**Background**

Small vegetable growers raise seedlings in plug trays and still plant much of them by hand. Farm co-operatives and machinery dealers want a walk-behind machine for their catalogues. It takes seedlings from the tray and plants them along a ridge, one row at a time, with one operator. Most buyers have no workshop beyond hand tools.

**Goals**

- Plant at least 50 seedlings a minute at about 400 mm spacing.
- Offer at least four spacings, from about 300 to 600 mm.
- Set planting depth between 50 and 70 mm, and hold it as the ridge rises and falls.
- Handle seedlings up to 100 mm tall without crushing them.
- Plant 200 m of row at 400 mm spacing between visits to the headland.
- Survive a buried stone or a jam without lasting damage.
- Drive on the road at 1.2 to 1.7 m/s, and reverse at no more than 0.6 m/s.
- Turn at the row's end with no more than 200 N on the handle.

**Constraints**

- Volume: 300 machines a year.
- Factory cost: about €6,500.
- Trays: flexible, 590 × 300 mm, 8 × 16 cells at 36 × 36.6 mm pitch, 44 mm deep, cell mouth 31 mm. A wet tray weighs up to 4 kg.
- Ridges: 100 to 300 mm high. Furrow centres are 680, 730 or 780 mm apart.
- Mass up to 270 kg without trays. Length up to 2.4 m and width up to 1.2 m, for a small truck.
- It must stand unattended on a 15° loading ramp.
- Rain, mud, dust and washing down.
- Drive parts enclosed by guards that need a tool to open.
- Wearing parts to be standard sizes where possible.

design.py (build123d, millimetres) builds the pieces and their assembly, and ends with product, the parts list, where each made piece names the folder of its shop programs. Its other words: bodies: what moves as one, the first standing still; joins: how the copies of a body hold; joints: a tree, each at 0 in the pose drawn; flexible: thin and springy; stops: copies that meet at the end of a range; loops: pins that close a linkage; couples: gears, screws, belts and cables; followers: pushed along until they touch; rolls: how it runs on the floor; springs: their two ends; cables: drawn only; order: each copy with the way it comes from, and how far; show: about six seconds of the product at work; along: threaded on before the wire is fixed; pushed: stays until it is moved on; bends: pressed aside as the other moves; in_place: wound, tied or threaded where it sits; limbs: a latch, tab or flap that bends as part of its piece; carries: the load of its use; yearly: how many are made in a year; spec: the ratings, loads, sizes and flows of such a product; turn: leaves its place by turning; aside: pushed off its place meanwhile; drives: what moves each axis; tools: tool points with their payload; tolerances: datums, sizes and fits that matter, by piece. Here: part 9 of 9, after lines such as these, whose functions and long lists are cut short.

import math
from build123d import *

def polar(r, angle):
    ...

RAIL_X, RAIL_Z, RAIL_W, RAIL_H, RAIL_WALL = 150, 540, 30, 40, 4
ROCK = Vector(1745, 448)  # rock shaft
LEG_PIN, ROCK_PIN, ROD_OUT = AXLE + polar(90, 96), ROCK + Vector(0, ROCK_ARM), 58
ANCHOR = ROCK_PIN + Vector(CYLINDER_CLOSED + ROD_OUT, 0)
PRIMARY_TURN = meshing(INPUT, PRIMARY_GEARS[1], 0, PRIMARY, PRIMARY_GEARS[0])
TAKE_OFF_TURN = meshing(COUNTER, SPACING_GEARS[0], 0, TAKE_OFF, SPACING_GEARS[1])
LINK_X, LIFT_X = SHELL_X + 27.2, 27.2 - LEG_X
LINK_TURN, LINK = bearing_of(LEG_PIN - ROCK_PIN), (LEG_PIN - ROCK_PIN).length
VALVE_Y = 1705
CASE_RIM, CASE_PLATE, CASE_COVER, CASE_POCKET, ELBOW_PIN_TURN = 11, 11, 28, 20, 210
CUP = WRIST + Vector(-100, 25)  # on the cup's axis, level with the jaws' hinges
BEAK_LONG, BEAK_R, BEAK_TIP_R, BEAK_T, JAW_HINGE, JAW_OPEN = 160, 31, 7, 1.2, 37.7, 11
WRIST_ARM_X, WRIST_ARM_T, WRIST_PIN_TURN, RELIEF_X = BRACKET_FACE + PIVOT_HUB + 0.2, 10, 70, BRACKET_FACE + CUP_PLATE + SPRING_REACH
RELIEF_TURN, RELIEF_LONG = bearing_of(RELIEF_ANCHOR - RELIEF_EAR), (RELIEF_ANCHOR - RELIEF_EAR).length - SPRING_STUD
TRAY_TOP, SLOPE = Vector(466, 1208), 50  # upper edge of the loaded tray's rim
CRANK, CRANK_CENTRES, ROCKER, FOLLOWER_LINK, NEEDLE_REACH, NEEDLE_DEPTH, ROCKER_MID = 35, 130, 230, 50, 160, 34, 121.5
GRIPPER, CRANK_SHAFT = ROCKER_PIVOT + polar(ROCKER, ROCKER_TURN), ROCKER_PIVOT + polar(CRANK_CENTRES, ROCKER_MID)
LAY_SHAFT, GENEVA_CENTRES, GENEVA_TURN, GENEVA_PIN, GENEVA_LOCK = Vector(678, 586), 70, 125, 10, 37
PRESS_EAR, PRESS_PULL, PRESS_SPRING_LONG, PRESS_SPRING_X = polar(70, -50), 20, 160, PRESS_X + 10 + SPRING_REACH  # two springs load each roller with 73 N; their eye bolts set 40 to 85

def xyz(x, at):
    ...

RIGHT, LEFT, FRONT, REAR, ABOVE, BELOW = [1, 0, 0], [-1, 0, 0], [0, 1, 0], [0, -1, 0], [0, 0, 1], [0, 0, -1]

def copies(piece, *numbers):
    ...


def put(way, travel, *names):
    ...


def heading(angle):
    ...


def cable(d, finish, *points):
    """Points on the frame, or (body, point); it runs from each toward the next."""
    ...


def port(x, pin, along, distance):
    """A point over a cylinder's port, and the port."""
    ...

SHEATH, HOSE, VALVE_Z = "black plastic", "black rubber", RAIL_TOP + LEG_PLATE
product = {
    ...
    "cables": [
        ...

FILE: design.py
        *[cable(10, HOSE, (-RAIL_X - 22, VALVE_Y + y, VALVE_Z + 38), (-205, VALVE_Y + y + 15, VALVE_Z + 60), (-215, 1800, 665 + y), *[("lift barrel", p) for p in port(LIFT_X, ANCHOR, 180, far)]) for y, far in ((0, 174), (16, 46))],
        *[cable(10, HOSE, (-RAIL_X, VALVE_Y + y, VALVE_Z + 50), (-140, VALVE_Y + y - 20, 665), (0, 1645 + y, 705), (170, 1620 + y, 716), *[("roll barrel", p) for p in port(LINK_X, ROCK_PIN, LINK_TURN, far)]) for y, far in ((-9, 174), (9, 46))],
    ],
    # The engine gives 18.5 N m at 1600 rpm, 27.8 turns for each plant; the shear pin passes 80 N m to the cup shaft at most. The pump's relief valve opens at 100 bar.
    "drives": [
        {"joint": "planting", "by": ["Engine-1", "Engine shaft-1"], "rated": 40, "peak": 80, "speed": 345},
        {"joint": "lift", "by": ["Cylinder barrel-1", "Cylinder rod-1"], "rated": 800, "peak": 880, "speed": 8, "brake": True},
        {"joint": "levelling", "by": ["Roll barrel-1", "Roll piston rod-1"], "rated": 7000, "peak": 7600, "speed": 16, "brake": True},
    ],
    "tools": [{"on": "Beak half-1", "at": xyz(0, CUP - Vector(0, BEAK_LONG)), "payload_kg": 0.05}, {"on": "Needle-1", "at": xyz(0, GRIPPER + Vector(11, -NEEDLE_REACH)), "payload_kg": 0.05}],
    "rolls": {"along": FRONT, "wheels": [["right wheel", "Drive tyre-1"], ["left wheel", "Drive tyre-2"], ["right front wheel", "Front tyre-1"], ["left front wheel", "Front tyre-2"]], "driven_by": "right wheel"},
    # Welded groups are coated when they are whole, with pins, bores and threads masked; socket screws get thread lock
    "order": [
        {"put": [*copies("Frame rail", 1, 2)]},
        put(ABOVE, 50, "Cross tube-1"),
        put(RIGHT, 10, "Outrigger-1"),
        put(LEFT, 10, "Outrigger-2"),
        put(FRONT, 10, "Front beam-1"),
        put(RIGHT, 390, "Rear bar-1"),
        put(LEFT, 30, "Bar collar-1"),
        put(RIGHT, 50, "Bar collar-2"),
        put(REAR, 10, "Stand hook-1"),
        put(ABOVE, 50, "Engine plate-1"),
        put(BELOW, 10, "Gearbox stay-1"),
        put(BELOW, 10, *copies("Axle hanger", 1, 2)),
        put(BELOW, 10, *copies("Rock shaft hanger", 1, 2)),
        put(REAR, 50, *copies("Cylinder anchor", 1, 2)),
        put(ABOVE, 10, *copies("Leg stop", 1, 2)),
        put(BELOW, 10, "Cup hanger-1"),
        put(LEFT, 30, "Cup boss-1"),
        put(BELOW, 10, *copies("Press arm lug", 1, 2)),
        put(BELOW, 10, *copies("Sensor lug", 1, 2)),
        put(BELOW, 10, *copies("Sensor stop", 1, 2)),
        put(RIGHT, 10, "Spring tab-1"),
        put(LEFT, 10, "Spring tab-2"),
        put(ABOVE, 10, "Idler lug-1"),
        put(ABOVE, 10, "Valve pad-1", *copies("Guard pad", 1, 2, 3, 4)),
        put(BELOW, 10, "Valve pad-2"),
        put(ABOVE, 10, "Pillow pad-1"),
        put(RIGHT, 10, "Brake bracket-1"),
        put(LEFT, 10, *copies("Guard post", 1, 2, 3, 4)),
        put(ABOVE, 10, "Picker plate-1"),
        put(RIGHT, 20, "Rocker pin-1"),
        put(LEFT, 10, "Left end plate-1"),
        put(RIGHT, 10, "Right end plate-1"),
        put(ABOVE, 10, "Screw stand-1"),
        put(ABOVE, 10, "Lay shaft stand-1"),
        put(FRONT, 10, *copies("Ramp pad", 1, 2)),

        put(ABOVE, 210, "Handle-1"),
        put(ABOVE, 220, *copies("Lower stay", 1, 2)),
        put(ABOVE, 70, "Lower deck-1"),
        put(LEFT, 230, "Side guard-1"),
        put(ABOVE, 70, "Guard plate-1"),
        put(REAR, 380, "Console deck-1"),
        put(LEFT, 10, "Quadrant-1"),
        put(BELOW, 90, *copies("Lever lug", 1, 2, 3, 4, 5), "Depth lug-1"),
        put(BELOW, 120, *copies("Hand lever lug", 1, 2)),
        put(ABOVE, 10, *copies("Rack post", 1, 2)),
        put(LEFT, 80, "Jockey bracket-1", "Middle wall-1", "Lay wall-1", "Chain sill-1"),
        put(LEFT, 80, "Chain trough-1"),
        put(ABOVE, 100, *copies("Lower rack beam", 1, 2, 3, 4)),
        put(ABOVE, 10, *copies("Upper rack beam", 1, 2)),
        put(RIGHT, 40, "Rack loop-1"),
        put(LEFT, 40, "Rack loop-2"),
        put(RIGHT, 40, "Rack loop-3"),
        put(LEFT, 40, "Rack loop-4"),
        put(ABOVE, 20, "Rack bridge-1"),
        put(ABOVE, 20, *copies("Rack fin", 1, 2)),
        put(LEFT, 60, *copies("Hook arm", 1, 2)),
        put(LEFT, 10, *copies("Tray hook", 1, 2)),
        {"put": ["Long cable stop-1"], "path": [[0, 0, -20], [-150, 0, 0]]},
        {"put": ["Long cable stop-2"], "path": [[0, 0, -20], [0, 1100, 0]]},
        put(LEFT, 100, "Depth cable stop-1"),
        {"put": ["Long cable stop-3"], "path": [[0, 0, -20], [50, 0, 0]]},
        {"put": ["Long cable stop-4"], "path": [[0, 0, -20], [-150, 0, 0]]},
        {"put": ["Long cable stop-5"], "path": [[0, 0, -100]]},
        put(BELOW, 20, "Shift cable stop-1"),
        {"put": ["Short cable stop-1"], "path": [[0, 0, -20], [0, -400, 0]]},
        {"put": ["Short cable stop-2"], "path": [[0, 0, -20], [100, 0, 0]]},
        put(ABOVE, 20, "Short cable stop-3"),
        {"put": [*copies("Short cable stop", 4, 5)], "path": [[0, 0, -200]]},
        {"put": ["Short cable stop-6"], "path": [[0, 0, 20], [-50, 0, 0]]},
        {"put": ["Short cable stop-7"], "path": [[0, 0, 50]]},
        {"put": ["Short cable stop-8"], "path": [[50, 0, 0]]},
        put(BELOW, 100, "Short cable stop-9"),
        put(BELOW, 100, "Deck rib-1"),
        put(LEFT, 60, "Lug grommet-1"),
        put(ABOVE, 60, *copies("Deck grommet", 1, 2)),
        put(RIGHT, 40, "Bar plug-1"),
        put(LEFT, 40, "Bar plug-2"),
        {"put": [*copies("Nut M6", 4, 5)], "path": [[0, 10, 0], [600, 0, 0]]},
        {"put": copies("Nut M6", 6, 8), "path": [[0, 10, 0], [-400, 0, 0]]},
        {"put": copies("Nut M6", 7, 10, 11, 12), "path": [[0, 10, 0], [400, 0, 0]]},
        {"put": ["Nut M6-9"], "path": [[0, 10, 0], [0, 0, -300]]},
        put(RIGHT, 10, "Nut M6-14"),
        put(LEFT, 10, *copies("Nut M6", 15, 16, 17)),
        put(REAR, 10, *copies("Nut M6", 13, 18)),
        put(FRONT, 10, "Nut M6-19"),
        put(ABOVE, 10, "Nut M6-20"),
        {"put": ["Cable adjuster-1"], "path": [[0, 18, 0], [-150, 0, 0]]},
        {"put": ["Cable adjuster-2"], "path": [[0, 300, 0]]},
        {"put": ["Cable adjuster-3"], "path": [[0, 18, 0], [-50, 0, 0]]},
        {"put": ["Cable adjuster-4"], "path": [[0, 18, 0], [50, 0, 0]]},
        {"put": ["Cable adjuster-5"], "path": [[0, 18, 0], [0, 0, -100], [-150, 0, 0]]},
        {"put": ["Cable adjuster-6"], "path": [[0, 50, 0]]},
        {"put": ["Cable adjuster-7"], "path": [[0, 1750, 0]]},
        {"put": ["Cable adjuster-8"], "path": [[0, 18, 0], [-20, 0, 0], [0, -450, 0]]},
        {"put": ["Cable adjuster-9"], "path": [[0, 18, 0], [100, 0, 0]]},
        put(REAR, 30, "Cable adjuster-10"),
        {"put": ["Cable adjuster-11"], "path": [[100, 0, 0]]},
        {"put": ["Cable adjuster-12"], "path": [[-100, 0, 0]]},
        {"put": [*copies("Cable adjuster", 13, 14)], "path": [[-50, 0, 0]]},
        {"put": ["Cable adjuster-15"], "path": [[0, -18, 0], [50, 0, 0]]},
        {"put": ["Cable adjuster-16"], "path": [[0, 18, 0], [0, 0, -100]]},
        put(ABOVE, 30, "Cable adjuster-17"),
        put(BELOW, 30, "Screw M8x16-24"),
        {"group": "gearbox", "steps": [
            {"put": ["Gearbox left half-1"]},
            put(RIGHT, 80, "Bearing 6204 outer-1", "Bearing 6204 inner-1"),
            put(RIGHT, 80, "Bearing 6204 outer-2", "Bearing 6204 inner-2"),
            put(RIGHT, 80, "Bearing 6203 outer-1", "Bearing 6203 inner-1"),
            put(RIGHT, 80, "Bearing 6203 outer-2", "Bearing 6203 inner-2"),
            put(RIGHT, 80, "Bearing 6203 outer-7", "Bearing 6203 inner-7"),
            put(RIGHT, 80, "Rod seal-1"),
            put(RIGHT, 20, *copies("Case dowel", 1, 2)),
            {"group": "reverse idler", "steps": [
                {"put": ["Reverse idler-1"]},
                put(RIGHT, 20, "Bush 12-1"),
                put(RIGHT, 50, "Idler pin-1"),]},
            put(RIGHT, 100, "@reverse idler"),
            {"group": "planting clutch", "steps": [
                {"put": ["Planting shaft-1"]},
                put(RIGHT, 50, "Dog sleeve-1"),
                put(RIGHT, 30, *copies("Dog pin", 1, 2, 3)),
                put(REAR, 40, "Fork-1"),
                put(LEFT, 20, "Planting rail-1"),
                put(RIGHT, 20, "Bolt M8x16-1"),
                put(LEFT, 80, "Clutch spring-1"),
                put(LEFT, 40, "Rail ring-1"),]},
            put(RIGHT, 130, "@planting clutch"),
            {"group": "left clutch", "steps": [
                {"put": ["Half shaft-1"]},
                put(RIGHT, 50, "Dog sleeve-2"),
                put(RIGHT, 30, *copies("Dog pin", 4, 5, 6)),
                put(REAR, 40, "Fork-2"),
                put(LEFT, 20, "Clutch rail-1"),
                put(RIGHT, 20, "Bolt M8x16-2"),
                put(LEFT, 80, "Clutch spring-2"),
                put(LEFT, 40, "Rail ring-2"),]},
            put(RIGHT, 280, "@left clutch"),
            put(RIGHT, 70, "Gear collar-1"),
            put(RIGHT, 90, "Countershaft-1"),
            put(RIGHT, 90, "Reverse gear-1"),
            put(RIGHT, 100, "Low gear-1"),
            put(RIGHT, 100, "Final pinion-1"),
            put(RIGHT, 100, "Final gear-1"),
            put(RIGHT, 110, "Input shaft-1"),
            {"group": "shift", "steps": [
                {"put": ["Sliding gear-1"]},
                put(ABOVE, 60, "Fork-3"),
                put(LEFT, 90, "Shift rail-1"),
                put(RIGHT, 90, "Circlip 12-1"),
                put(RIGHT, 60, "Circlip 12-2"),]},
            put(RIGHT, 250, "@shift"),
            put(RIGHT, 100, "Road gear-1"),
            put(RIGHT, 50, "Gear collar-2"),
            put(RIGHT, 50, "Primary gear-1"),
            put(FRONT, 130, "Pin 5x28-11"),
            {"group": "primary shaft", "steps": [
                {"put": ["Primary shaft-1"]},
                put(RIGHT, 90, "Primary pinion-1"),
                put(heading(PRIMARY_TURN), 40, "Pin 5x28-12"),]},
            put(RIGHT, 220, "@primary shaft"),
            {"group": "clutch shaft", "steps": [
                {"put": ["Clutch shaft-1"]},
                put(LEFT, 30, "Bush 15-1"),]},
            put(RIGHT, 20, "@clutch shaft"),
            {"group": "right clutch", "steps": [
                {"put": ["Half shaft-2"]},
                put(LEFT, 50, "Dog sleeve-3"),
                put(LEFT, 30, *copies("Dog pin", 7, 8, 9)),
                put(REAR, 40, "Fork-4"),
                put(RIGHT, 20, "Clutch rail-2"),
                put(LEFT, 20, "Bolt M8x16-3"),
                put(RIGHT, 80, "Clutch spring-3"),
                put(RIGHT, 40, "Rail ring-3"),]},
            put(RIGHT, 20, "@right clutch"),
            {"group": "right half", "steps": [
                {"put": ["Gearbox right half-1"]},
                put(LEFT, 80, "Bearing 6204 outer-3", "Bearing 6204 inner-3"),
                put(LEFT, 80, "Bearing 6203 outer-3", "Bearing 6203 inner-3"),
                put(LEFT, 80, "Bearing 6203 outer-4", "Bearing 6203 inner-4"),
                put(LEFT, 80, "Bearing 6203 outer-6", "Bearing 6203 inner-6"),
                put(LEFT, 80, "Bearing 6203 outer-5", "Bearing 6203 inner-5"),]},
            put(RIGHT, 280, "@right half"),
            put(RIGHT, 100, *copies("Screw M6x20", 1, 2, 3, 4, 5, 6, 7)),
            put(RIGHT, 80, "Seal 20-1"),
            put(LEFT, 80, "Seal 20-2"),
            put(LEFT, 50, "Seal 20-3"),
            put(RIGHT, 30, "Seal 17-1"),
            put(RIGHT, 50, "Seal 17-2"),
            put(RIGHT, 30, "Seal 17-3"),
            put(LEFT, 30, "Seal 17-4"),
            put(LEFT, 20, *copies("Sealing cap", 1, 2)),
            put(RIGHT, 30, "Sealing cap-3", "Rail cap-1"),
            put(RIGHT, 70, "Suction strainer-1", "Breather-1"),
            put(LEFT, 20, "Oil plug-1", "Banjo-1"),
            put(ABOVE, 15, "Ball plunger-1"),
            put(LEFT, 10, "Circlip 12-3"),
            put(RIGHT, 20, "Circlip 12-4"),
            put(LEFT, 20, *copies("Circlip 12", 5, 6)),
            put(RIGHT, 15, "Cable end-1"),
            put(LEFT, 15, *copies("Cable end", 2, 3)),
            put(LEFT, 20, "Pivot spacer-7"),
            {"put": ["Interlock pawl-1"], "path": [[0, 0, -4], [-60, 0, 0]]},
            put(LEFT, 20, "Thrust washer-3"),
            put(LEFT, 30, "Shoulder screw-16"),
            {"group": "park fork", "steps": [
                {"put": ["Park fork-1"]},
                put(LEFT, 30, "Park pin-1"),]},
            put(LEFT, 50, "@park fork"),
            put(LEFT, 20, "Long cable end-1"),
            put(RIGHT, 30, "Small spacing gear-1"),
            put(REAR, 70, "Pin 4x28-1"),
            put(RIGHT, 30, "Large spacing gear-1"),
            put(heading(TAKE_OFF_TURN), 100, "Pin 4x28-2"),
            put(RIGHT, 30, *copies("Standoff 17", 1, 2)),
            put(RIGHT, 90, "Spacing gear cover-1"),
            put(RIGHT, 20, *copies("Screw M5x8", 1, 2)),
            put(RIGHT, 60, "Rear belt wall-1"),
            put(RIGHT, 60, *copies("Bolt M6x12", 23, 24)),
            put(RIGHT, 40, "Input pulley-1"),
            put(heading(PRIMARY_TURN), 220, "Pin 5x28-1"),
            put(LEFT, 40, "Brake drum-1"),
            put(FRONT, 40, "Pin 5x28-2"),
            {"group": "right axle", "steps": [
                {"put": ["Axle tube-1"]},
                put(LEFT, 20, "Axle flange-1"),
                put(RIGHT, 80, "Hanger flange-1"),]},
            put(RIGHT, 190, "@right axle"),
            {"group": "left axle", "steps": [
                {"put": ["Axle tube-2"]},
                put(RIGHT, 20, "Axle flange-2"),
                put(LEFT, 80, "Hanger flange-2"),]},
            put(LEFT, 190, "@left axle"),
            {"put": ["Screw M8x20-1"], "path": [[40, 0, 0], [0, 0, -150]]},
            put(RIGHT, 25, "Screw M8x20-2"),
            put(RIGHT, 25, "Screw M8x20-3"),
            put(LEFT, 25, "Screw M8x20-4"),
            put(LEFT, 25, "Screw M8x20-5"),
            put(LEFT, 25, "Screw M8x20-6"),
            put(RIGHT, 40, "Needle bearing outer-1", "Needle bearing inner-1"),
            put(LEFT, 40, "Needle bearing outer-2", "Needle bearing inner-2"),]},
        put(BELOW, 300, "@gearbox"),
        put(RIGHT, 30, *copies("Bolt M10x20", 1, 2)),
        put(LEFT, 30, *copies("Bolt M10x20", 3, 4)),
        put(RIGHT, 30, "Screw M6x25-1"),
        put(BELOW, 30, "Brake spring-1"),
        {"group": "brake arm", "steps": [
            {"put": ["Brake arm-1"]},
            put(ABOVE, 20, "Brake lining-1"),
            put(LEFT, 20, "Brake sleeve-1"),]},
        put(BELOW, 80, "@brake arm"),
        put(LEFT, 30, "Bolt M8x25-1"),
        put(RIGHT, 10, "Bearing unit housing-1", "Bearing unit ring-1"),
        put(LEFT, 10, "Bearing unit housing-2", "Bearing unit ring-2"),
        put(REAR, 8, "Set screw M4x4-1"),
        put(FRONT, 8, "Set screw M4x4-2"),
        put(RIGHT, 50, *copies("Bolt M6x30", 1, 2)),
        put(LEFT, 20, *copies("Nut M6", 1, 2)),
        put(LEFT, 10, *copies("Groove post", 1, 2, 3)),
        put(RIGHT, 20, *copies("Screw M8x16", 5, 6, 7)),
        put(RIGHT, 10, "Pinch post-1"),
        put(RIGHT, 10, *copies("Groove post", 4, 5)),
        put(LEFT, 30, *copies("Screw M8x16", 8, 9, 10)),
        {"group": "pinch lever", "steps": [
            {"put": ["Pinch lever-1"]},
            put(RIGHT, 20, "Track roller-1"),]},
        put(RIGHT, 10, "@pinch lever"),
        put(RIGHT, 10, "Pivot spacer-2"),
        put(RIGHT, 30, "Shoulder screw-3"),
        {"group": "crank", "steps": [
            {"put": ["Crank shaft-1"]},
            put(LEFT, 80, "Pinch cam-1"),
            put(RIGHT, 20, "Crank-1"),
            put(RIGHT, 20, "Track roller-2"),]},
        put(RIGHT, 100, "@crank"),
        put(RIGHT, 10, "Groove plate-1"),
        put(RIGHT, 30, *copies("Screw M8x16", 11, 12)),
        {"group": "picker arm", "steps": [
            {"put": ["Rocker-1"]},
            put(RIGHT, 50, "Rocker boss-1"),
            put(RIGHT, 20, "Rocker boss-2"),
            put(RIGHT, 20, "Bush 12-2"),
            put(LEFT, 20, "Bush 12-3"),
            put(RIGHT, 20, "Bush 12-4"),
            put(LEFT, 20, "Bush 12-5"),
            {"group": "follower link", "steps": [
                {"put": ["Gripper shaft-1"]},
                put(LEFT, 20, "Follower link-1"),
                put(LEFT, 20, "Track roller-3"),]},
            put(LEFT, 70, "@follower link"),
            {"group": "gripper", "steps": [
                {"put": ["Gripper block-1"]},
                put(ABOVE, 130, "Pusher rod-1"),
                put(FRONT, 40, "Pin 2x18-1"),
                put(BELOW, 80, "Pusher spring-1"),
                put(BELOW, 10, "Stripper-1"),
                {"put": ["Needle-1"], "path": [[0.65, 0, 8], [0, -60, 0]]},
                {"put": ["Needle-2"], "path": [[-0.65, 0, 8], [0, -60, 0]]},
                put(REAR, 20, *copies("Needle screw", 1, 2)),
                put(REAR, 20, "Gripper arm-1"),
                put(FRONT, 40, *copies("Screw M4x30", 10, 11)),
                {"group": "gripper stop", "steps": [
                    {"put": ["Gripper cable stop-1"]},
                    put(ABOVE, 10, "Nut M6-21"),
                    put(ABOVE, 20, "Cable adjuster-18"),
                    put(BELOW, 10, "Nut M6-22"),]},
                put(FRONT, 30, "@gripper stop"),
                put(FRONT, 20, *copies("Screw M4x16", 1, 2)),]},
            put(RIGHT, 40, "@gripper"),
            put(ABOVE, 30, "Pin 5x28-13"),]},
        put(RIGHT, 60, "@picker arm"),
        put(RIGHT, 8, "Circlip 12-7"),
        {"group": "cup unit", "steps": [
            {"group": "cup bracket", "steps": [
                {"put": ["Cup bracket-1"]},
                put(RIGHT, 20, "Pivot hub-1", "Relief post-1", "Spring stud-1"),
                put(LEFT, 20, "Cup post-1"),
                put(LEFT, 20, "Cup cheek-1"),
                put(LEFT, 20, "Bush 15-7"),
                put(RIGHT, 20, "Bush 15-8"),
                put(LEFT, 60, "Wrist shaft-1"),]},
            {"put": ["@cup bracket"]},
            {"group": "beak", "steps": [
                {"group": "rear jaw", "steps": [
                    {"put": ["Beak half-1"]},
                    put(REAR, 10, "Jaw tube-1"),
                    put([0, -0.6, -0.8], 20, *copies("Jaw rib", 1, 2)),
                    put(LEFT, 20, "Rear jaw lever-1"),
                    put(LEFT, 10, "Neck pin 5x16-2"),]},
                {"put": ["@rear jaw"]},
                {"group": "front jaw", "steps": [
                    {"put": ["Beak half-2"]},
                    put(FRONT, 10, "Jaw tube-2"),
                    put([0, 0.6, -0.8], 20, *copies("Jaw rib", 3, 4)),
                    put(LEFT, 20, "Front jaw lever-1"),
                    put(LEFT, 10, "Neck pin 5x16-3"),]},
                {"put": ["@front jaw"], "path": [[0, 200, 0]]},
                put(LEFT, 20, "Dowel 5x8-1"),]},
            put(REAR, 200, "@beak"),
            put(RIGHT, 100, *copies("Jaw pin", 1, 2)),
            put(LEFT, 20, "Track roller-4"),
            {"group": "short plate", "steps": [
                {"put": ["Short case plate-1"]},
                put(RIGHT, 90, "Elbow shaft-1"),
                put(heading(90 - ELBOW_PIN_TURN), 60, "Pin 5x28-10"),
                put(LEFT, 20, "Dowel 8x30-1"),
                put(LEFT, 20, "Bearing 6802 outer-1", "Bearing 6802 inner-1"),
                put(RIGHT, 10, "Seal 18-1"),
                put(RIGHT, 10, "Jaw cam-1"),
                put(RIGHT, 20, *copies("Screw M4x16", 3, 4)),]},
            put(LEFT, 60, "@short plate"),
            put(LEFT, 30, "Short planet-1"),
            put([0, 0.9984, 0.0561], 50, "Pin 4x20-1"),
            {"group": "short idler", "steps": [
                {"put": ["Short idler-1"]},
                put(LEFT, 30, "Bush 8-1"),]},
            put(LEFT, 80, "@short idler"),
            {"group": "short sun", "steps": [
                {"put": ["Short sun-1"]},
                put(LEFT, 30, "Bush 15-2"),
                put(RIGHT, 30, "Bush 15-3"),]},
            put(LEFT, 80, "@short sun"),
            {"group": "short cover", "steps": [
                {"put": ["Short case cover-1"]},
                put(RIGHT, 40, "Seal 24-1"),
                put(RIGHT, 40, "Bearing 6802 outer-2", "Bearing 6802 inner-2"),]},
            put(LEFT, 80, "@short cover"),
            put(LEFT, 60, *copies("Screw M4x30", 1, 2, 3, 4)),
            {"group": "long plate", "steps": [
                {"put": ["Long case plate-1"]},
                put(RIGHT, 130, "Cup shaft-1"),
                put(RIGHT, 40, "Case hub-1"),
                put(RIGHT, 50, *copies("Screw M6x14", 13, 14, 15, 16)),
                put(BELOW, 80, "Pin 6x30-3"),
                put(LEFT, 20, "Dowel 12x30-1"),]},
            put(LEFT, 50, "@long plate"),
            put(LEFT, 30, "Long planet-1"),
            put([0, 0.9877, 0.1564], 50, "Pin 4x20-2"),
            {"group": "long idler", "steps": [
                {"put": ["Long idler-1"]},
                put(LEFT, 30, "Bush 12-6"),]},
            put(LEFT, 30, "@long idler"),
            {"group": "long sun", "steps": [
                {"put": ["Long sun-1"]},
                put(RIGHT, 20, "Bearing 6003 outer-1", "Bearing 6003 inner-1"),
                put(LEFT, 20, "Bearing 6003 outer-2", "Bearing 6003 inner-2"),]},
            put(LEFT, 120, "@long sun"),
            {"group": "long cover", "steps": [
                {"put": ["Long case cover-1"]},
                put(RIGHT, 40, "Seal 44-1"),
                put(RIGHT, 40, "Bearing 6802 outer-3", "Bearing 6802 inner-3"),]},
            put(LEFT, 120, "@long cover"),
            put(LEFT, 50, *copies("Screw M4x30", 5, 6, 7, 8, 9)),
            put(BELOW, 20, "Jaw spring-1"),
            put(ABOVE, 30, "Funnel-1"),
            put(RIGHT, 30, *copies("Funnel screw", 1, 2)),]},
        {"put": ["@cup unit"], "path": [[66, 0, 0], [0, 0, -13], [13.7, 0, 0], [0, 0, -47], [0, -135, 0], [-42, 0, 0], [0, 0, -700]]},
        {"group": "wrist arm", "steps": [
            {"put": ["Wrist arm-1"]},
            put(LEFT, 20, "Spring stud-2"),]},
        put(RIGHT, 30, "@wrist arm"),
        put(heading(WRIST_PIN_TURN), 40, "Pin 5x28-9"),
        put(heading(RELIEF_TURN - 90), 40, "Relief spring-1"),
        put([0, 0.7071, -0.7071], 50, "Set screw M8x10-2"),
        put([0, -0.7071, -0.7071], 50, "Set screw M8x10-3"),
        put(LEFT, 60, "Cup sprocket-1"),
        {"put": ["Pin 5x28-3"], "path": [[0, 0, -32], [0, -90, 30], [-80, 0, 0]]},
        put(LEFT, 40, "Small sprocket-1"),
        put(ABOVE, 100, "Pin 5x28-4"),
        put(LEFT, 30, "Small sprocket-2"),
        put(ABOVE, 100, "Pin 5x28-5"),
        {"group": "sprocket shaft", "steps": [
            {"put": ["Sprocket shaft-1"]},
            put(LEFT, 80, "Park disc-1"),]},
        {"put": ["@sprocket shaft"], "path": [[-20, 0, 0], [0, 0, 40], [-500, 0, 0]]},
        put(heading(TAKE_OFF_TURN), 40, "Pin 5x28-6"),
        put(LEFT, 50, "Pillow block housing-1", "Pillow block ring-1"),
        put(ABOVE, 30, *copies("Screw M6x14", 11, 12)),
        put(ABOVE, 8, "Set screw M4x4-7"),
        put(LEFT, 70, "Take-off wall-1"),
        put(LEFT, 70, *copies("Bolt M6x10", 7, 8)),
        put(LEFT, 30, "Take-off sprocket-1"),
        put(heading(TAKE_OFF_TURN), 35, "Pin 3.5x28-1"),
        {"group": "planting jockey", "steps": [
            {"put": ["Jockey roller-3"]},
            put(LEFT, 20, "Bush 15-6"),
            put(RIGHT, 30, "Jockey stud-3"),
            put(LEFT, 10, "Circlip 15-3"),]},
        put(LEFT, 60, "@planting jockey"),
        put(RIGHT, 30, "Bolt M8x25-4"),
        {"put": ["Planting chain-1"], "in_place": "wound"},
        put(LEFT, 30, "Small sprocket-3"),
        put([0, 0.9618, 0.2736], 60, "Pin 5x28-7"),
        {"put": ["Picker chain-1"], "in_place": "wound"},
        put(LEFT, 25, "Chain ring-1"),
        {"group": "right eye bolt", "steps": [
            {"put": ["Eye bolt-1"]},
            put(heading(PRESS_PULL + 180), 20, "Press spring-1"),
            put(heading(PRESS_PULL), 50, "Nut M6-23"),]},
        put(heading(PRESS_PULL + 180), 50, "@right eye bolt"),
        {"group": "left eye bolt", "steps": [
            {"put": ["Eye bolt-2"]},
            put(heading(PRESS_PULL + 180), 20, "Press spring-2"),
            put(heading(PRESS_PULL), 50, "Nut M6-25"),]},
        put(heading(PRESS_PULL + 180), 50, "@left eye bolt"),
        put(heading(PRESS_PULL), 35, *copies("Nut M6", 24, 26)),
        {"group": "press arm", "steps": [
            {"put": ["Press bow-1"]},
            put(FRONT, 80, *copies("Press arm plate", 1, 2)),
            put(RIGHT, 10, "Spring stud-3"),
            put(LEFT, 10, "Spring stud-4"),
            put(ABOVE, 110, *copies("Press stub", 1, 2)),
            put(REAR, 20, *copies("Bow plug", 1, 2)),
            put([-0.9659, 0, 0.2588], 50, "Press roller-1"),
            put([0.9659, 0, 0.2588], 50, "Press roller-2"),
            put([-0.9659, 0, 0.2588], 6, "Circlip 12-9"),
            put([0.9659, 0, 0.2588], 6, "Circlip 12-10"),]},
        put(BELOW, 60, "@press arm"),
        put(RIGHT, 20, "Dowel 10x18-2"),
        put(LEFT, 20, "Dowel 10x18-3"),
        put(RIGHT, 20, "Pivot spacer-3"),
        put(LEFT, 20, "Pivot spacer-4"),
        put(RIGHT, 25, "Shoulder screw-4"),
        put(LEFT, 25, "Shoulder screw-5"),
        {"group": "right leg", "steps": [
            {"put": ["Leg plate-1"]},
            put(LEFT, 20, "Leg sleeve-1"),
            put(LEFT, 20, "Bearing cup-1"),
            put(RIGHT, 10, "Link pin-1"),
            put(RIGHT, 30, "Bush 40-1"),
            put(LEFT, 30, "Bush 40-2"),]},
        put(RIGHT, 100, "@right leg"),
        {"group": "left leg", "steps": [
            {"put": ["Leg plate-2"]},
            put(RIGHT, 20, "Leg sleeve-2"),
            put(RIGHT, 20, "Bearing cup-2"),
            put(LEFT, 10, "Link pin-2"),
            put(LEFT, 30, "Bush 40-3"),
            put(RIGHT, 30, "Bush 40-4"),]},
        put(LEFT, 100, "@left leg"),
        put(RIGHT, 40, "Circlip 40-1"),
        put(LEFT, 40, "Circlip 40-2"),
        put(RIGHT, 20, "Bearing 6204 outer-4", "Bearing 6204 inner-4"),
        put(LEFT, 20, "Bearing 6204 outer-5", "Bearing 6204 inner-5"),
        put(RIGHT, 20, "Wheel shaft-1"),
        put(LEFT, 20, "Wheel shaft-2"),
        put(RIGHT, 90, "Wheel sprocket-1"),
        put(LEFT, 90, "Wheel sprocket-2"),
        put(REAR, 100, *copies("Pin 8x40", 1, 2)),
        put(RIGHT, 30, "Leg drive sprocket-1"),
        put(LEFT, 30, "Leg drive sprocket-2"),
        put([0, 0.999, 0.0443], 40, *copies("Pin 6x30", 1, 2)),
        {"group": "right jockey", "steps": [
            {"put": ["Jockey roller-1"]},
            put(RIGHT, 20, "Bush 15-4"),
            put(LEFT, 30, "Jockey stud-1"),
            put(RIGHT, 10, "Circlip 15-1"),]},
        put(RIGHT, 60, "@right jockey"),
        put(LEFT, 10, "Slot cover-1"),
        put(LEFT, 30, "Bolt M8x25-2"),
        {"group": "left jockey", "steps": [
            {"put": ["Jockey roller-2"]},
            put(LEFT, 20, "Bush 15-5"),
            put(RIGHT, 30, "Jockey stud-2"),
            put(LEFT, 10, "Circlip 15-2"),]},
        put(LEFT, 60, "@left jockey"),
        put(RIGHT, 10, "Slot cover-2"),
        put(RIGHT, 30, "Bolt M8x25-3"),
        {"put": [*copies("Leg chain", 1, 2)], "in_place": "wound"},
        {"group": "right shell", "steps": [
            {"put": ["Leg shell-1"]},
            put(RIGHT, 10, "Wheel boss-1"),
            put(LEFT, 60, "Bearing 6205 outer-1", "Bearing 6205 inner-1"),]},
        put(RIGHT, 170, "@right shell"),
        {"group": "left shell", "steps": [
            {"put": ["Leg shell-2"]},
            put(LEFT, 10, "Wheel boss-2"),
            put(RIGHT, 60, "Bearing 6205 outer-2", "Bearing 6205 inner-2"),]},
        put(LEFT, 170, "@left shell"),
        put(RIGHT, 60, *copies("Bolt M6x12", 1, 2, 3, 4, 5, 6, 7, 8, 9)),
        put(LEFT, 60, *copies("Bolt M6x12", 10, 11, 12, 13, 14, 15, 16, 17, 18)),
        put(RIGHT, 80, "Seal 25-1"),
        put(LEFT, 80, "Seal 25-2"),
        put(LEFT, 20, "Sealing cap-4"),
        put(RIGHT, 20, "Sealing cap-5"),
        put(RIGHT, 30, "Bush 30-1"),
        put(LEFT, 30, "Bush 30-2"),
        put(LEFT, 430, "Rock shaft-1"),
        {"group": "right rock arm", "steps": [
            {"put": ["Rock arm hub-1"]},
            put(RIGHT, 30, "Rock arm-1"),
            put(RIGHT, 10, "Link pin-3"),]},
        put(RIGHT, 70, "@right rock arm"),
        put(ABOVE, 60, "Cylinder barrel-1", "Cylinder rod-1"),
        put(LEFT, 60, "Anchor pin-1"),
        {"group": "left rock arm", "steps": [
            {"put": ["Rock arm hub-2"]},
            put(LEFT, 30, "Rock arm-2"),
            put(LEFT, 10, "Link pin-4"),
            put(RIGHT, 20, "Link pin-5"),]},
        put(LEFT, 70, "@left rock arm"),
        put(BELOW, 60, *copies("Pin 10x50", 1, 2, 3, 4)),
        put(LEFT, 40, "Lift link-1"),
        put(RIGHT, 50, "Roll barrel-1", "Roll piston rod-1"),
        put(LEFT, 20, *copies("Link spacer", 1, 2)),
        put(RIGHT, 20, *copies("Circlip 20", 1, 2)),
        put(LEFT, 10, *copies("Circlip 20", 3, 4)),
        put(RIGHT, 6, "Circlip 20-5"),
        {"put": ["Circlip 20-6"], "path": [[4.6, 0, 0], [0, 0, 60]]},
        put(ABOVE, 20, "Valve-1"),
        put(ABOVE, 70, *copies("Screw M6x20", 8, 9)),
        {"group": "engine", "steps": [
            {"put": ["Engine-1", "Engine cowl-1", "Fuel tank-1", "Engine shaft-1"]},
            put(RIGHT, 70, "Front belt wall-1"),
            {"put": ["Engine key-1"], "path": [[0, 10, 0], [70, 0, 0]]},
            put(RIGHT, 40, "Engine pulley-1"),
            put(ABOVE, 40, "Set screw M8x10-1"),]},
        put(ABOVE, 10, "@engine"),
        put(BELOW, 25, *copies("Screw M8x16", 1, 2, 3, 4)),
        {"put": ["V belt-1"], "in_place": "wound"},
        put(RIGHT, 10, *copies("Pump post", 1, 2)),
        put(RIGHT, 30, "Pump plate-1"),
        put(RIGHT, 70, *copies("Screw M8x60", 1, 2)),
        put(RIGHT, 30, "Pump-1", "Pump coupling-1"),
        put(RIGHT, 50, *copies("Screw M6x14", 9, 10)),
        {"group": "idler", "steps": [
            {"put": ["Idler arm-1"]},
            put(LEFT, 20, "Neck pin 5x16-1"),
            put(LEFT, 10, "Idler roller-1"),
            put(RIGHT, 10, "Idler stud-1"),
            {"put": ["Idler spring-1"], "path": [[0, 1.4, 0], [30, 0, 0]]},
            put(LEFT, 30, "Shoulder screw-1"),
            put(RIGHT, 8, "Pivot spacer-1"),]},
        {"put": ["@idler"], "path": [[0, 0, 4], [-13, 0, 0], [0, 0, 250]]},
        {"put": ["Shoulder screw-2"], "path": [[-25, 0, 0], [0, 0, 200]]},
        put(LEFT, 20, "Neck pin 5x25-1"),
        put(ABOVE, 40, "Return spring-1"),
        put(RIGHT, 30, "Dowel 5x16-1"),
        put(ABOVE, 300, "Belt guard-1"),
        put(RIGHT, 20, *copies("Bolt M6x10", 1, 2)),
        {**put(heading(240), 300, "Lower belt guard-1"), "turn": {"at": xyz(0, ROCK), "axis": RIGHT, "angle": 60}},
        put(BELOW, 30, *copies("Bolt M6x10", 3, 4)),
        put(ABOVE, 160, "Hood-1"),
        put(ABOVE, 60, *copies("Bolt M6x12", 19, 20, 21, 22)),
        put(ABOVE, 10, *copies("Feed ramp", 1, 2)),
        put(ABOVE, 25, *copies("Bolt M8x16", 4, 5, 6, 7)),
        put(LEFT, 60, "Bearing unit housing-3", "Bearing unit ring-3"),
        put(RIGHT, 60, "Bearing unit housing-4", "Bearing unit ring-4"),
        {"put": ["Set screw M4x4-3"], "path": [[0, 0, -8], [-70, 0, 0], [0, 0, -500]]},
        put([0, -0.7071, 0.7071], 8, "Set screw M4x4-4"),
        put(LEFT, 40, *copies("Screw M6x14", 1, 2)),
        put(RIGHT, 40, *copies("Screw M6x14", 3, 4)),
        put(RIGHT, 60, "Bearing unit housing-5", "Bearing unit ring-5"),
        put([0, -0.9272, -0.3746], 8, "Set screw M4x4-5"),
        put(RIGHT, 40, *copies("Screw M6x14", 5, 6)),
        put(ABOVE, 30, *copies("Standoff 22", 1, 2, 3, 4, 5, 6)),
        {"put": ["Lower panel-1"], "path": [[0, 0, 40], [0, -700, 0]]},
        put(ABOVE, 30, *copies("Standoff 22", 7, 8)),
        put(ABOVE, 70, "Pale plate-1"),
        put(ABOVE, 15, *copies("Screw M5x8", 3, 4, 5, 6, 7)),
        {"group": "carriage", "steps": [
            {"put": ["Tray bed-1"]},
            put(LEFT, 10, "Left side plate-1"),
            put(RIGHT, 10, *copies("Tie tube", 1, 2)),
            put(LEFT, 10, "Shoe housing-1"),
            put(REAR, 80, "Guard strap-1"),
            put(REAR, 80, "Tray guard-1"),
            put(RIGHT, 300, *copies("Guide wire", 1, 2, 3, 4)),
            put(RIGHT, 70, "Right side plate-1"),
            put(RIGHT, 10, *copies("Rail housing", 1, 2)),
            put(LEFT, 10, *copies("Rail housing", 3, 4)),
            put(RIGHT, 10, "Feed lever boss-1"),
            put(RIGHT, 10, "Stop post-1"),
            put(RIGHT, 10, "Spring post-1", "Pawl stop-1", "Detent boss-1"),
            put(FRONT, 160, *copies("Holding bar", 1, 2)),
            {"group": "tray hoop", "steps": [
                {"put": ["Tray hoop-1"]},
                put([0, -0.8788, -0.4772], 20, *copies("Hoop tab", 1, 2)),]},
            put([0, -0.4772, 0.8788], 160, "@tray hoop"),
            put([0, -0.8788, -0.4772], 20, *copies("Square washer", 1, 2)),
            put([0, -0.8788, -0.4772], 20, *copies("Bolt M6x10", 5, 6)),
            put(RIGHT, 30, *copies("Bush 20", 1, 2)),
            put(LEFT, 30, *copies("Bush 20", 3, 4)),
            put(RIGHT, 20, "Brake pad-1"),
            put(LEFT, 20, "Nut M6-3"),
            {"group": "drum", "steps": [
                {"put": ["Drum disc-2"]},
                put(RIGHT, 30, "Ratchet hub-3"),
                put(RIGHT, 300, *copies("Feed rod", 1, 2, 3, 4, 5, 6, 7, 8, 9, 10)),
                put(RIGHT, 20, "Drum disc-1"),]},
            {"put": ["@drum"], "path": [[0, 310, 510]]},
            put(RIGHT, 400, "Drum shaft-1"),
            put(RIGHT, 30, "Bush 16-1"),
            put(LEFT, 20, "Bush 16-2"),
            {"put": ["Pin 4x20-5"], "path": [xyz(0, polar(90, -SLOPE)), [0, 150, 0]]},
            put(LEFT, 80, "Ratchet hub-2"),
            {"group": "ratchet", "steps": [
                {"put": ["Ratchet hub-1"]},
                put(LEFT, 40, "Ratchet-1"),]},
            put(RIGHT, 80, "@ratchet"),
            put(heading(-SLOPE), 220, *copies("Pin 4x20", 3, 4)),
            {"group": "feed lever", "steps": [
                {"put": ["Feed lever-1"]},
                put(RIGHT, 20, "Pivot hub-2", "Spring stud-5"),
                put(LEFT, 20, "Bush 15-9"),
                put(RIGHT, 20, "Bush 15-10"),
                put(BELOW, 15, "Track roller-5"),
                put(LEFT, 10, "Pawl-1"),
                put(LEFT, 20, "Pawl screw-1"),]},
            put(RIGHT, 50, "@feed lever"),
            put(RIGHT, 10, "Circlip 15-4"),
            put(RIGHT, 30, "Drum plunger-1"),
            put(RIGHT, 30, "Feed spring-1"),]},
        {"put": ["@carriage"], "path": [[0, 0, 100], [0, -45, 30], [0, 0, 600]]},
        put(RIGHT, 780, "Reversing screw-1"),
        put([0, -0.9994, -0.0359], 80, "Shoe-1"),
        {"put": ["Shoe clip-1"], "in_place": "opened"},
        {"put": ["Bearing unit housing-6", "Bearing unit ring-6"], "path": [[20, 0, 0], [0, 85, -30], [0, 0, -25], [-35, 0, 0], [0, 0, -400]]},
        put([0, -0.9272, -0.3746], 8, "Set screw M4x4-6"),
        {"put": [*copies("Screw M6x14", 7, 8)], "path": [[20, 0, 0], [0, 100, -30], [-35, 0, 0], [0, 0, -400]]},
        put(RIGHT, 760, *copies("Guide rail", 1, 2)),
        put(LEFT, 30, *copies("Screw M8x16", 13, 14)),
        put(LEFT, 30, "Step pinion-1"),
        put([0, 0.9994, 0.0359], 40, "Pin 4x20-6"),
        {"group": "geneva", "steps": [
            {"put": ["Step gear-1"]},
            put(LEFT, 30, "Bush 12-7"),
            put(LEFT, 20, "Geneva wheel-1"),
            put(LEFT, 30, "Dowel 5x16-2"),]},
        put(LEFT, 30, "@geneva"),
        put(LEFT, 40, "Geneva stud-1"),
        put(RIGHT, 6, "Circlip 12-8"),
        put(ABOVE, 700, "Small sprocket-4"),
        put(LEFT, 60, "Lay guard-1"),
        {"group": "lay shaft", "steps": [
            {"put": ["Lay shaft-1"]},
            put(LEFT, 30, "Geneva lock-1"),
            put(LEFT, 20, "Geneva crank-1"),
            put(LEFT, 30, "Dowel 10x18-1"),]},
        put(LEFT, 250, "@lay shaft"),
        {**put(heading(GENEVA_TURN), 45, "Pin 5x28-8"), "aside": {"Lay guard-1": [-90, 0, 0]}},
        {"put": ["Traverse chain-1"], "in_place": "wound"},
        {**put(LEFT, 25, "Chain ring-2"), "aside": {"Lay guard-1": [-90, 0, 0]}},
        {"put": ["Chain guard-1"], "path": [[-9, 0, 0], [0, 0, 55], [-55, 0, 0], [0, -240, 0], [0, 0, 700]]},
        put(LEFT, 20, *copies("Screw M8x16", 15, 16, 17)),
        {"put": ["Take-off guard-1"], "path": [[0, 0, 60], [-10, 0, 0], [0, 150, 0], [0, 0, 300]]},
        put(LEFT, 400, *copies("Screw M8x16", 20, 21)),
        {"put": copies("Screw M8x16", 22, 23), "path": [[-20, 0, 0], [0, 0, -500]]},
        put(LEFT, 20, *copies("Standoff 38", 1, 2)),
        put(LEFT, 50, "Traverse cover-1"),
        put(LEFT, 20, *copies("Screw M5x8", 8, 9)),
        put([0, -0.6428, 0.766], 700, "Tray-1"),
        put([0, -0.4772, 0.8788], 680, "Tray-2"),
        {"group": "sensor", "steps": [
            {"put": [*copies("Sensor arm", 1, 2)]},
            put(RIGHT, 190, "Sensor tie-1"),
            {"group": "sensor roller", "steps": [
                {"put": ["Sensor axle-1"]},
                put(RIGHT, 180, "Sensor roller-1"),]},
            put(REAR, 90, "@sensor roller"),
            put(RIGHT, 30, "Screw M8x16-18"),
            put(LEFT, 30, "Screw M8x16-19"),]},
        put(BELOW, 160, "@sensor"),
        put(RIGHT, 20, "Stop pin-1"),
        put(LEFT, 20, "Stop pin-2"),
        put(LEFT, 20, "Pivot spacer-5"),
        put(RIGHT, 20, "Pivot spacer-6"),
        put(LEFT, 25, "Shoulder screw-6"),
        put(RIGHT, 25, "Shoulder screw-7"),
        put(RIGHT, 110, "Drive rim-1", "Drive tyre-1"),
        put(LEFT, 110, "Drive rim-2", "Drive tyre-2"),
        {"put": ["Pin 8x40-3"], "path": [[0, 62, 0], [-34, 0, 0], [0, 0, -400]]},
        {"put": ["Pin 8x40-4"], "path": [[0, 62, 0], [34, 0, 0], [0, 0, -400]]},
        {"group": "right track bar", "steps": [
            {"put": ["Track bar-1"]},
            put(RIGHT, 10, "Front leg plate-1"),]},
        put(RIGHT, 160, "@right track bar"),
        {"group": "left track bar", "steps": [
            {"put": ["Track bar-2"]},
            put(LEFT, 10, "Front leg plate-2"),]},
        put(LEFT, 160, "@left track bar"),
        put(ABOVE, 30, *copies("Bolt M10x20", 9, 10, 11, 12)),
        {"group": "right front leg", "steps": [
            {"put": ["Front leg-1"]},
            put(LEFT, 30, "Stub axle-1"),
            put(LEFT, 120, "Front rim-1", "Front tyre-1"),
            put(LEFT, 20, "Circlip 20-7"),]},
        put(BELOW, 200, "@right front leg"),
        put(RIGHT, 30, *copies("Bolt M10x20", 5, 6)),
        {"group": "left front leg", "steps": [
            {"put": ["Front leg-2"]},
            put(RIGHT, 30, "Stub axle-2"),
            put(RIGHT, 120, "Front rim-2", "Front tyre-2"),
            put(RIGHT, 20, "Circlip 20-8"),]},
        put(BELOW, 200, "@left front leg"),
        put(LEFT, 30, *copies("Bolt M10x20", 7, 8)),
        put(ABOVE, 50, *copies("Standoff 55", 1, 2, 3, 4, 5)),
        put(ABOVE, 30, *copies("Standoff 22", 9, 10)),
        put(ABOVE, 60, "Left pod-1"),
        put(ABOVE, 60, "Right pod-1"),
        put(ABOVE, 10, "Gate plate-1"),
        {"group": "centre panel", "steps": [
            {"put": ["Centre panel-1"]},
            put(ABOVE, 40, "Stop switch-1"),
            put(BELOW, 40, "Switch nut-1"),
            put(ABOVE, 30, "Choke knob-1"),
            put(ABOVE, 30, "Lock knob-1"),
            put(BELOW, 30, *copies("Knob nut", 1, 2)),]},
        put(ABOVE, 220, "@centre panel"),
        put(ABOVE, 15, *copies("Screw M5x8", 10, 11, 12, 13, 14, 15, 16)),
        put(ABOVE, 15, "Black knob-1"),
        put(ABOVE, 50, "Throttle lever-1"),
        put(BELOW, 90, "Throttle strap-1"),
        put(BELOW, 90, *copies("Screw M4x16", 5, 6)),
        {"group": "lift lever", "steps": [
            {"put": ["Lever plate-1"]},
            put(LEFT, 10, "Lift rod-1"),]},
        put(ABOVE, 150, "@lift lever"),
        put(ABOVE, 70, "Grip-1"),
        {"group": "clutch lever", "steps": [
            {"put": ["Clutch plate-1"]},
            put(LEFT, 10, "Clutch rod-1"),]},
        {"put": ["@clutch lever"], "path": [[0, 20, 20], [0, 0, 150]]},
        put([0, 0.0995, 0.995], 70, "Clutch grip-1"),
        {"group": "planting lever", "steps": [
            {"put": ["Planting plate-1"]},
            put(LEFT, 60, "Planting rod-1"),]},
        put(ABOVE, 150, "@planting lever"),
        put([0.7311, 0, 0.6823], 60, "Short grip-1"),
        {"group": "roll lever", "steps": [
            {"put": ["Lever plate-2"]},
            put(LEFT, 50, "Roll rod-1"),]},
        put(ABOVE, 150, "@roll lever"),
        put([0.9206, -0.1938, 0.3392], 140, "Brown grip-1"),
        {"group": "depth lever", "steps": [
            {"put": ["Depth blade-1"]},
            put(LEFT, 10, "Depth rod-1"),]},
        {"put": ["@depth lever"], "path": [[-5, 0, 0], [0, 0, 250]]},
        put([-0.2192, 0.518, 0.8268], 60, "Short grip-2"),
        {"group": "shift lever", "steps": [
            {"put": ["Shift plate-1"]},
            put(LEFT, 10, "Shift rod-1"),]},
        put(ABOVE, 150, "@shift lever"),
        put([-0.1778, -0.9384, 0.2963], 140, "Brown grip-2"),
        put(LEFT, 100, "Clutch stud-1"),
        {"group": "planting stud", "steps": [
            {"put": ["Planting stud-1"]},
            {"put": ["Planting spring-1"], "path": [[0, -1.4, 0], [-30, 0, 0]]},]},
        {"put": ["@planting stud"], "path": [[-10, 0, 0], [0, 0, -300]]},
        put(RIGHT, 15, *copies("Stop pin", 3, 4, 5, 6, 7, 8)),
        put(LEFT, 15, "Thrust washer-4"),
        put(LEFT, 15, *copies("Friction washer", 1, 2, 3, 4, 5, 6)),
        {"put": ["Shoulder screw-8"], "path": [[-25, 0, 0], [0, 30, 0], [-150, 0, 0]]},
        {"put": ["Shoulder screw-9"], "path": [[-25, 0, 0], [0, 0, -200]]},
        {"put": ["Shoulder screw-10"], "path": [[-25, 0, 0], [0, 0, -200]]},
        {"put": ["Shoulder screw-11"], "path": [[-350, 0, 0]]},
        {"put": ["Shoulder screw-12"], "path": [[-100, 0, 0]]},
        {"put": ["Shoulder screw-13"], "path": [[-25, 0, 0], [0, 0, -200]]},
        put(RIGHT, 40, "Stop pin-9"),
        put(LEFT, 40, "Stop pin-10"),
        put(RIGHT, 30, "Hand lever-1"),
        put(LEFT, 30, "Hand lever-2"),
        put(RIGHT, 20, "Thrust washer-1"),
        put(LEFT, 20, "Thrust washer-2"),
        put(RIGHT, 40, "Shoulder screw-14"),
        put(LEFT, 40, "Shoulder screw-15"),
        put(ABOVE, 60, *copies("Scoop plate", 1, 2, 3)),
        put(ABOVE, 10, "Tray-3"),
        put([0, 0.4772, -0.8788], 30, *copies("Guard plug", 1, 2)),
        {"put": ["Nut M5-1"], "path": [[0, 0, -15], [0, -150, 0]]},
        {"put": ["Nut M5-2"], "path": [[0, 0, -15], [0, -350, 0]]},
        put(BELOW, 500, "Nut M5-3"),
        {"put": ["Nut M5-4"], "path": [[0, 0, -25], [200, 0, 0]]},
        {"put": ["Nut M5-5"], "path": [[0, 0, -15], [0, -150, 0]]},
        {"put": ["Nut M5-6"], "path": [[0, 0, -15], [0, -400, 0]]},
        {"put": ["Nut M5-7"], "path": [[0, 0, -25], [250, 0, 0]]},
        {"put": ["Nut M5-8"], "path": [[0, 0, -15], [0, -450, 0]]},
        {"put": ["Nut M5-9"], "path": [[0, 0, -30], [-300, 0, 0]]},
        {"put": ["Nut M5-10"], "path": [[0, 0, -15], [250, 0, 0]]},
        {"put": ["Nut M5-11"], "path": [[0, 0, -15], [0, -550, 0]]},
        {"put": ["Nut M5-12"], "path": [[0, 0, -15], [0, 30, 0], [0, 0, -200]]},
        {"put": ["Nut M5-13"], "path": [[0, 0, -250]]},
    ],
    "show": [
        {"move": {"lift": -8, "levelling": -6, "lift lever": 20, "roll lever": 12}, "seconds": 0.8},
        {"move": {"lift": 0, "levelling": 0, "lift lever": 0, "roll lever": 0}, "seconds": 0.8},
        {"move": {"planting": 1080}, "seconds": 4.5, "steady": True},
    ],
    "carries": [{"on": ["Rack loop-1"], "newtons": 40}, {"on": ["Tray bed-1"], "newtons": 40}],
    "tolerances": {"together": [["Gearbox left half", "Gearbox right half"]]},
    "spec": {"grams": 238000, "size": [2160, None, None]},
}
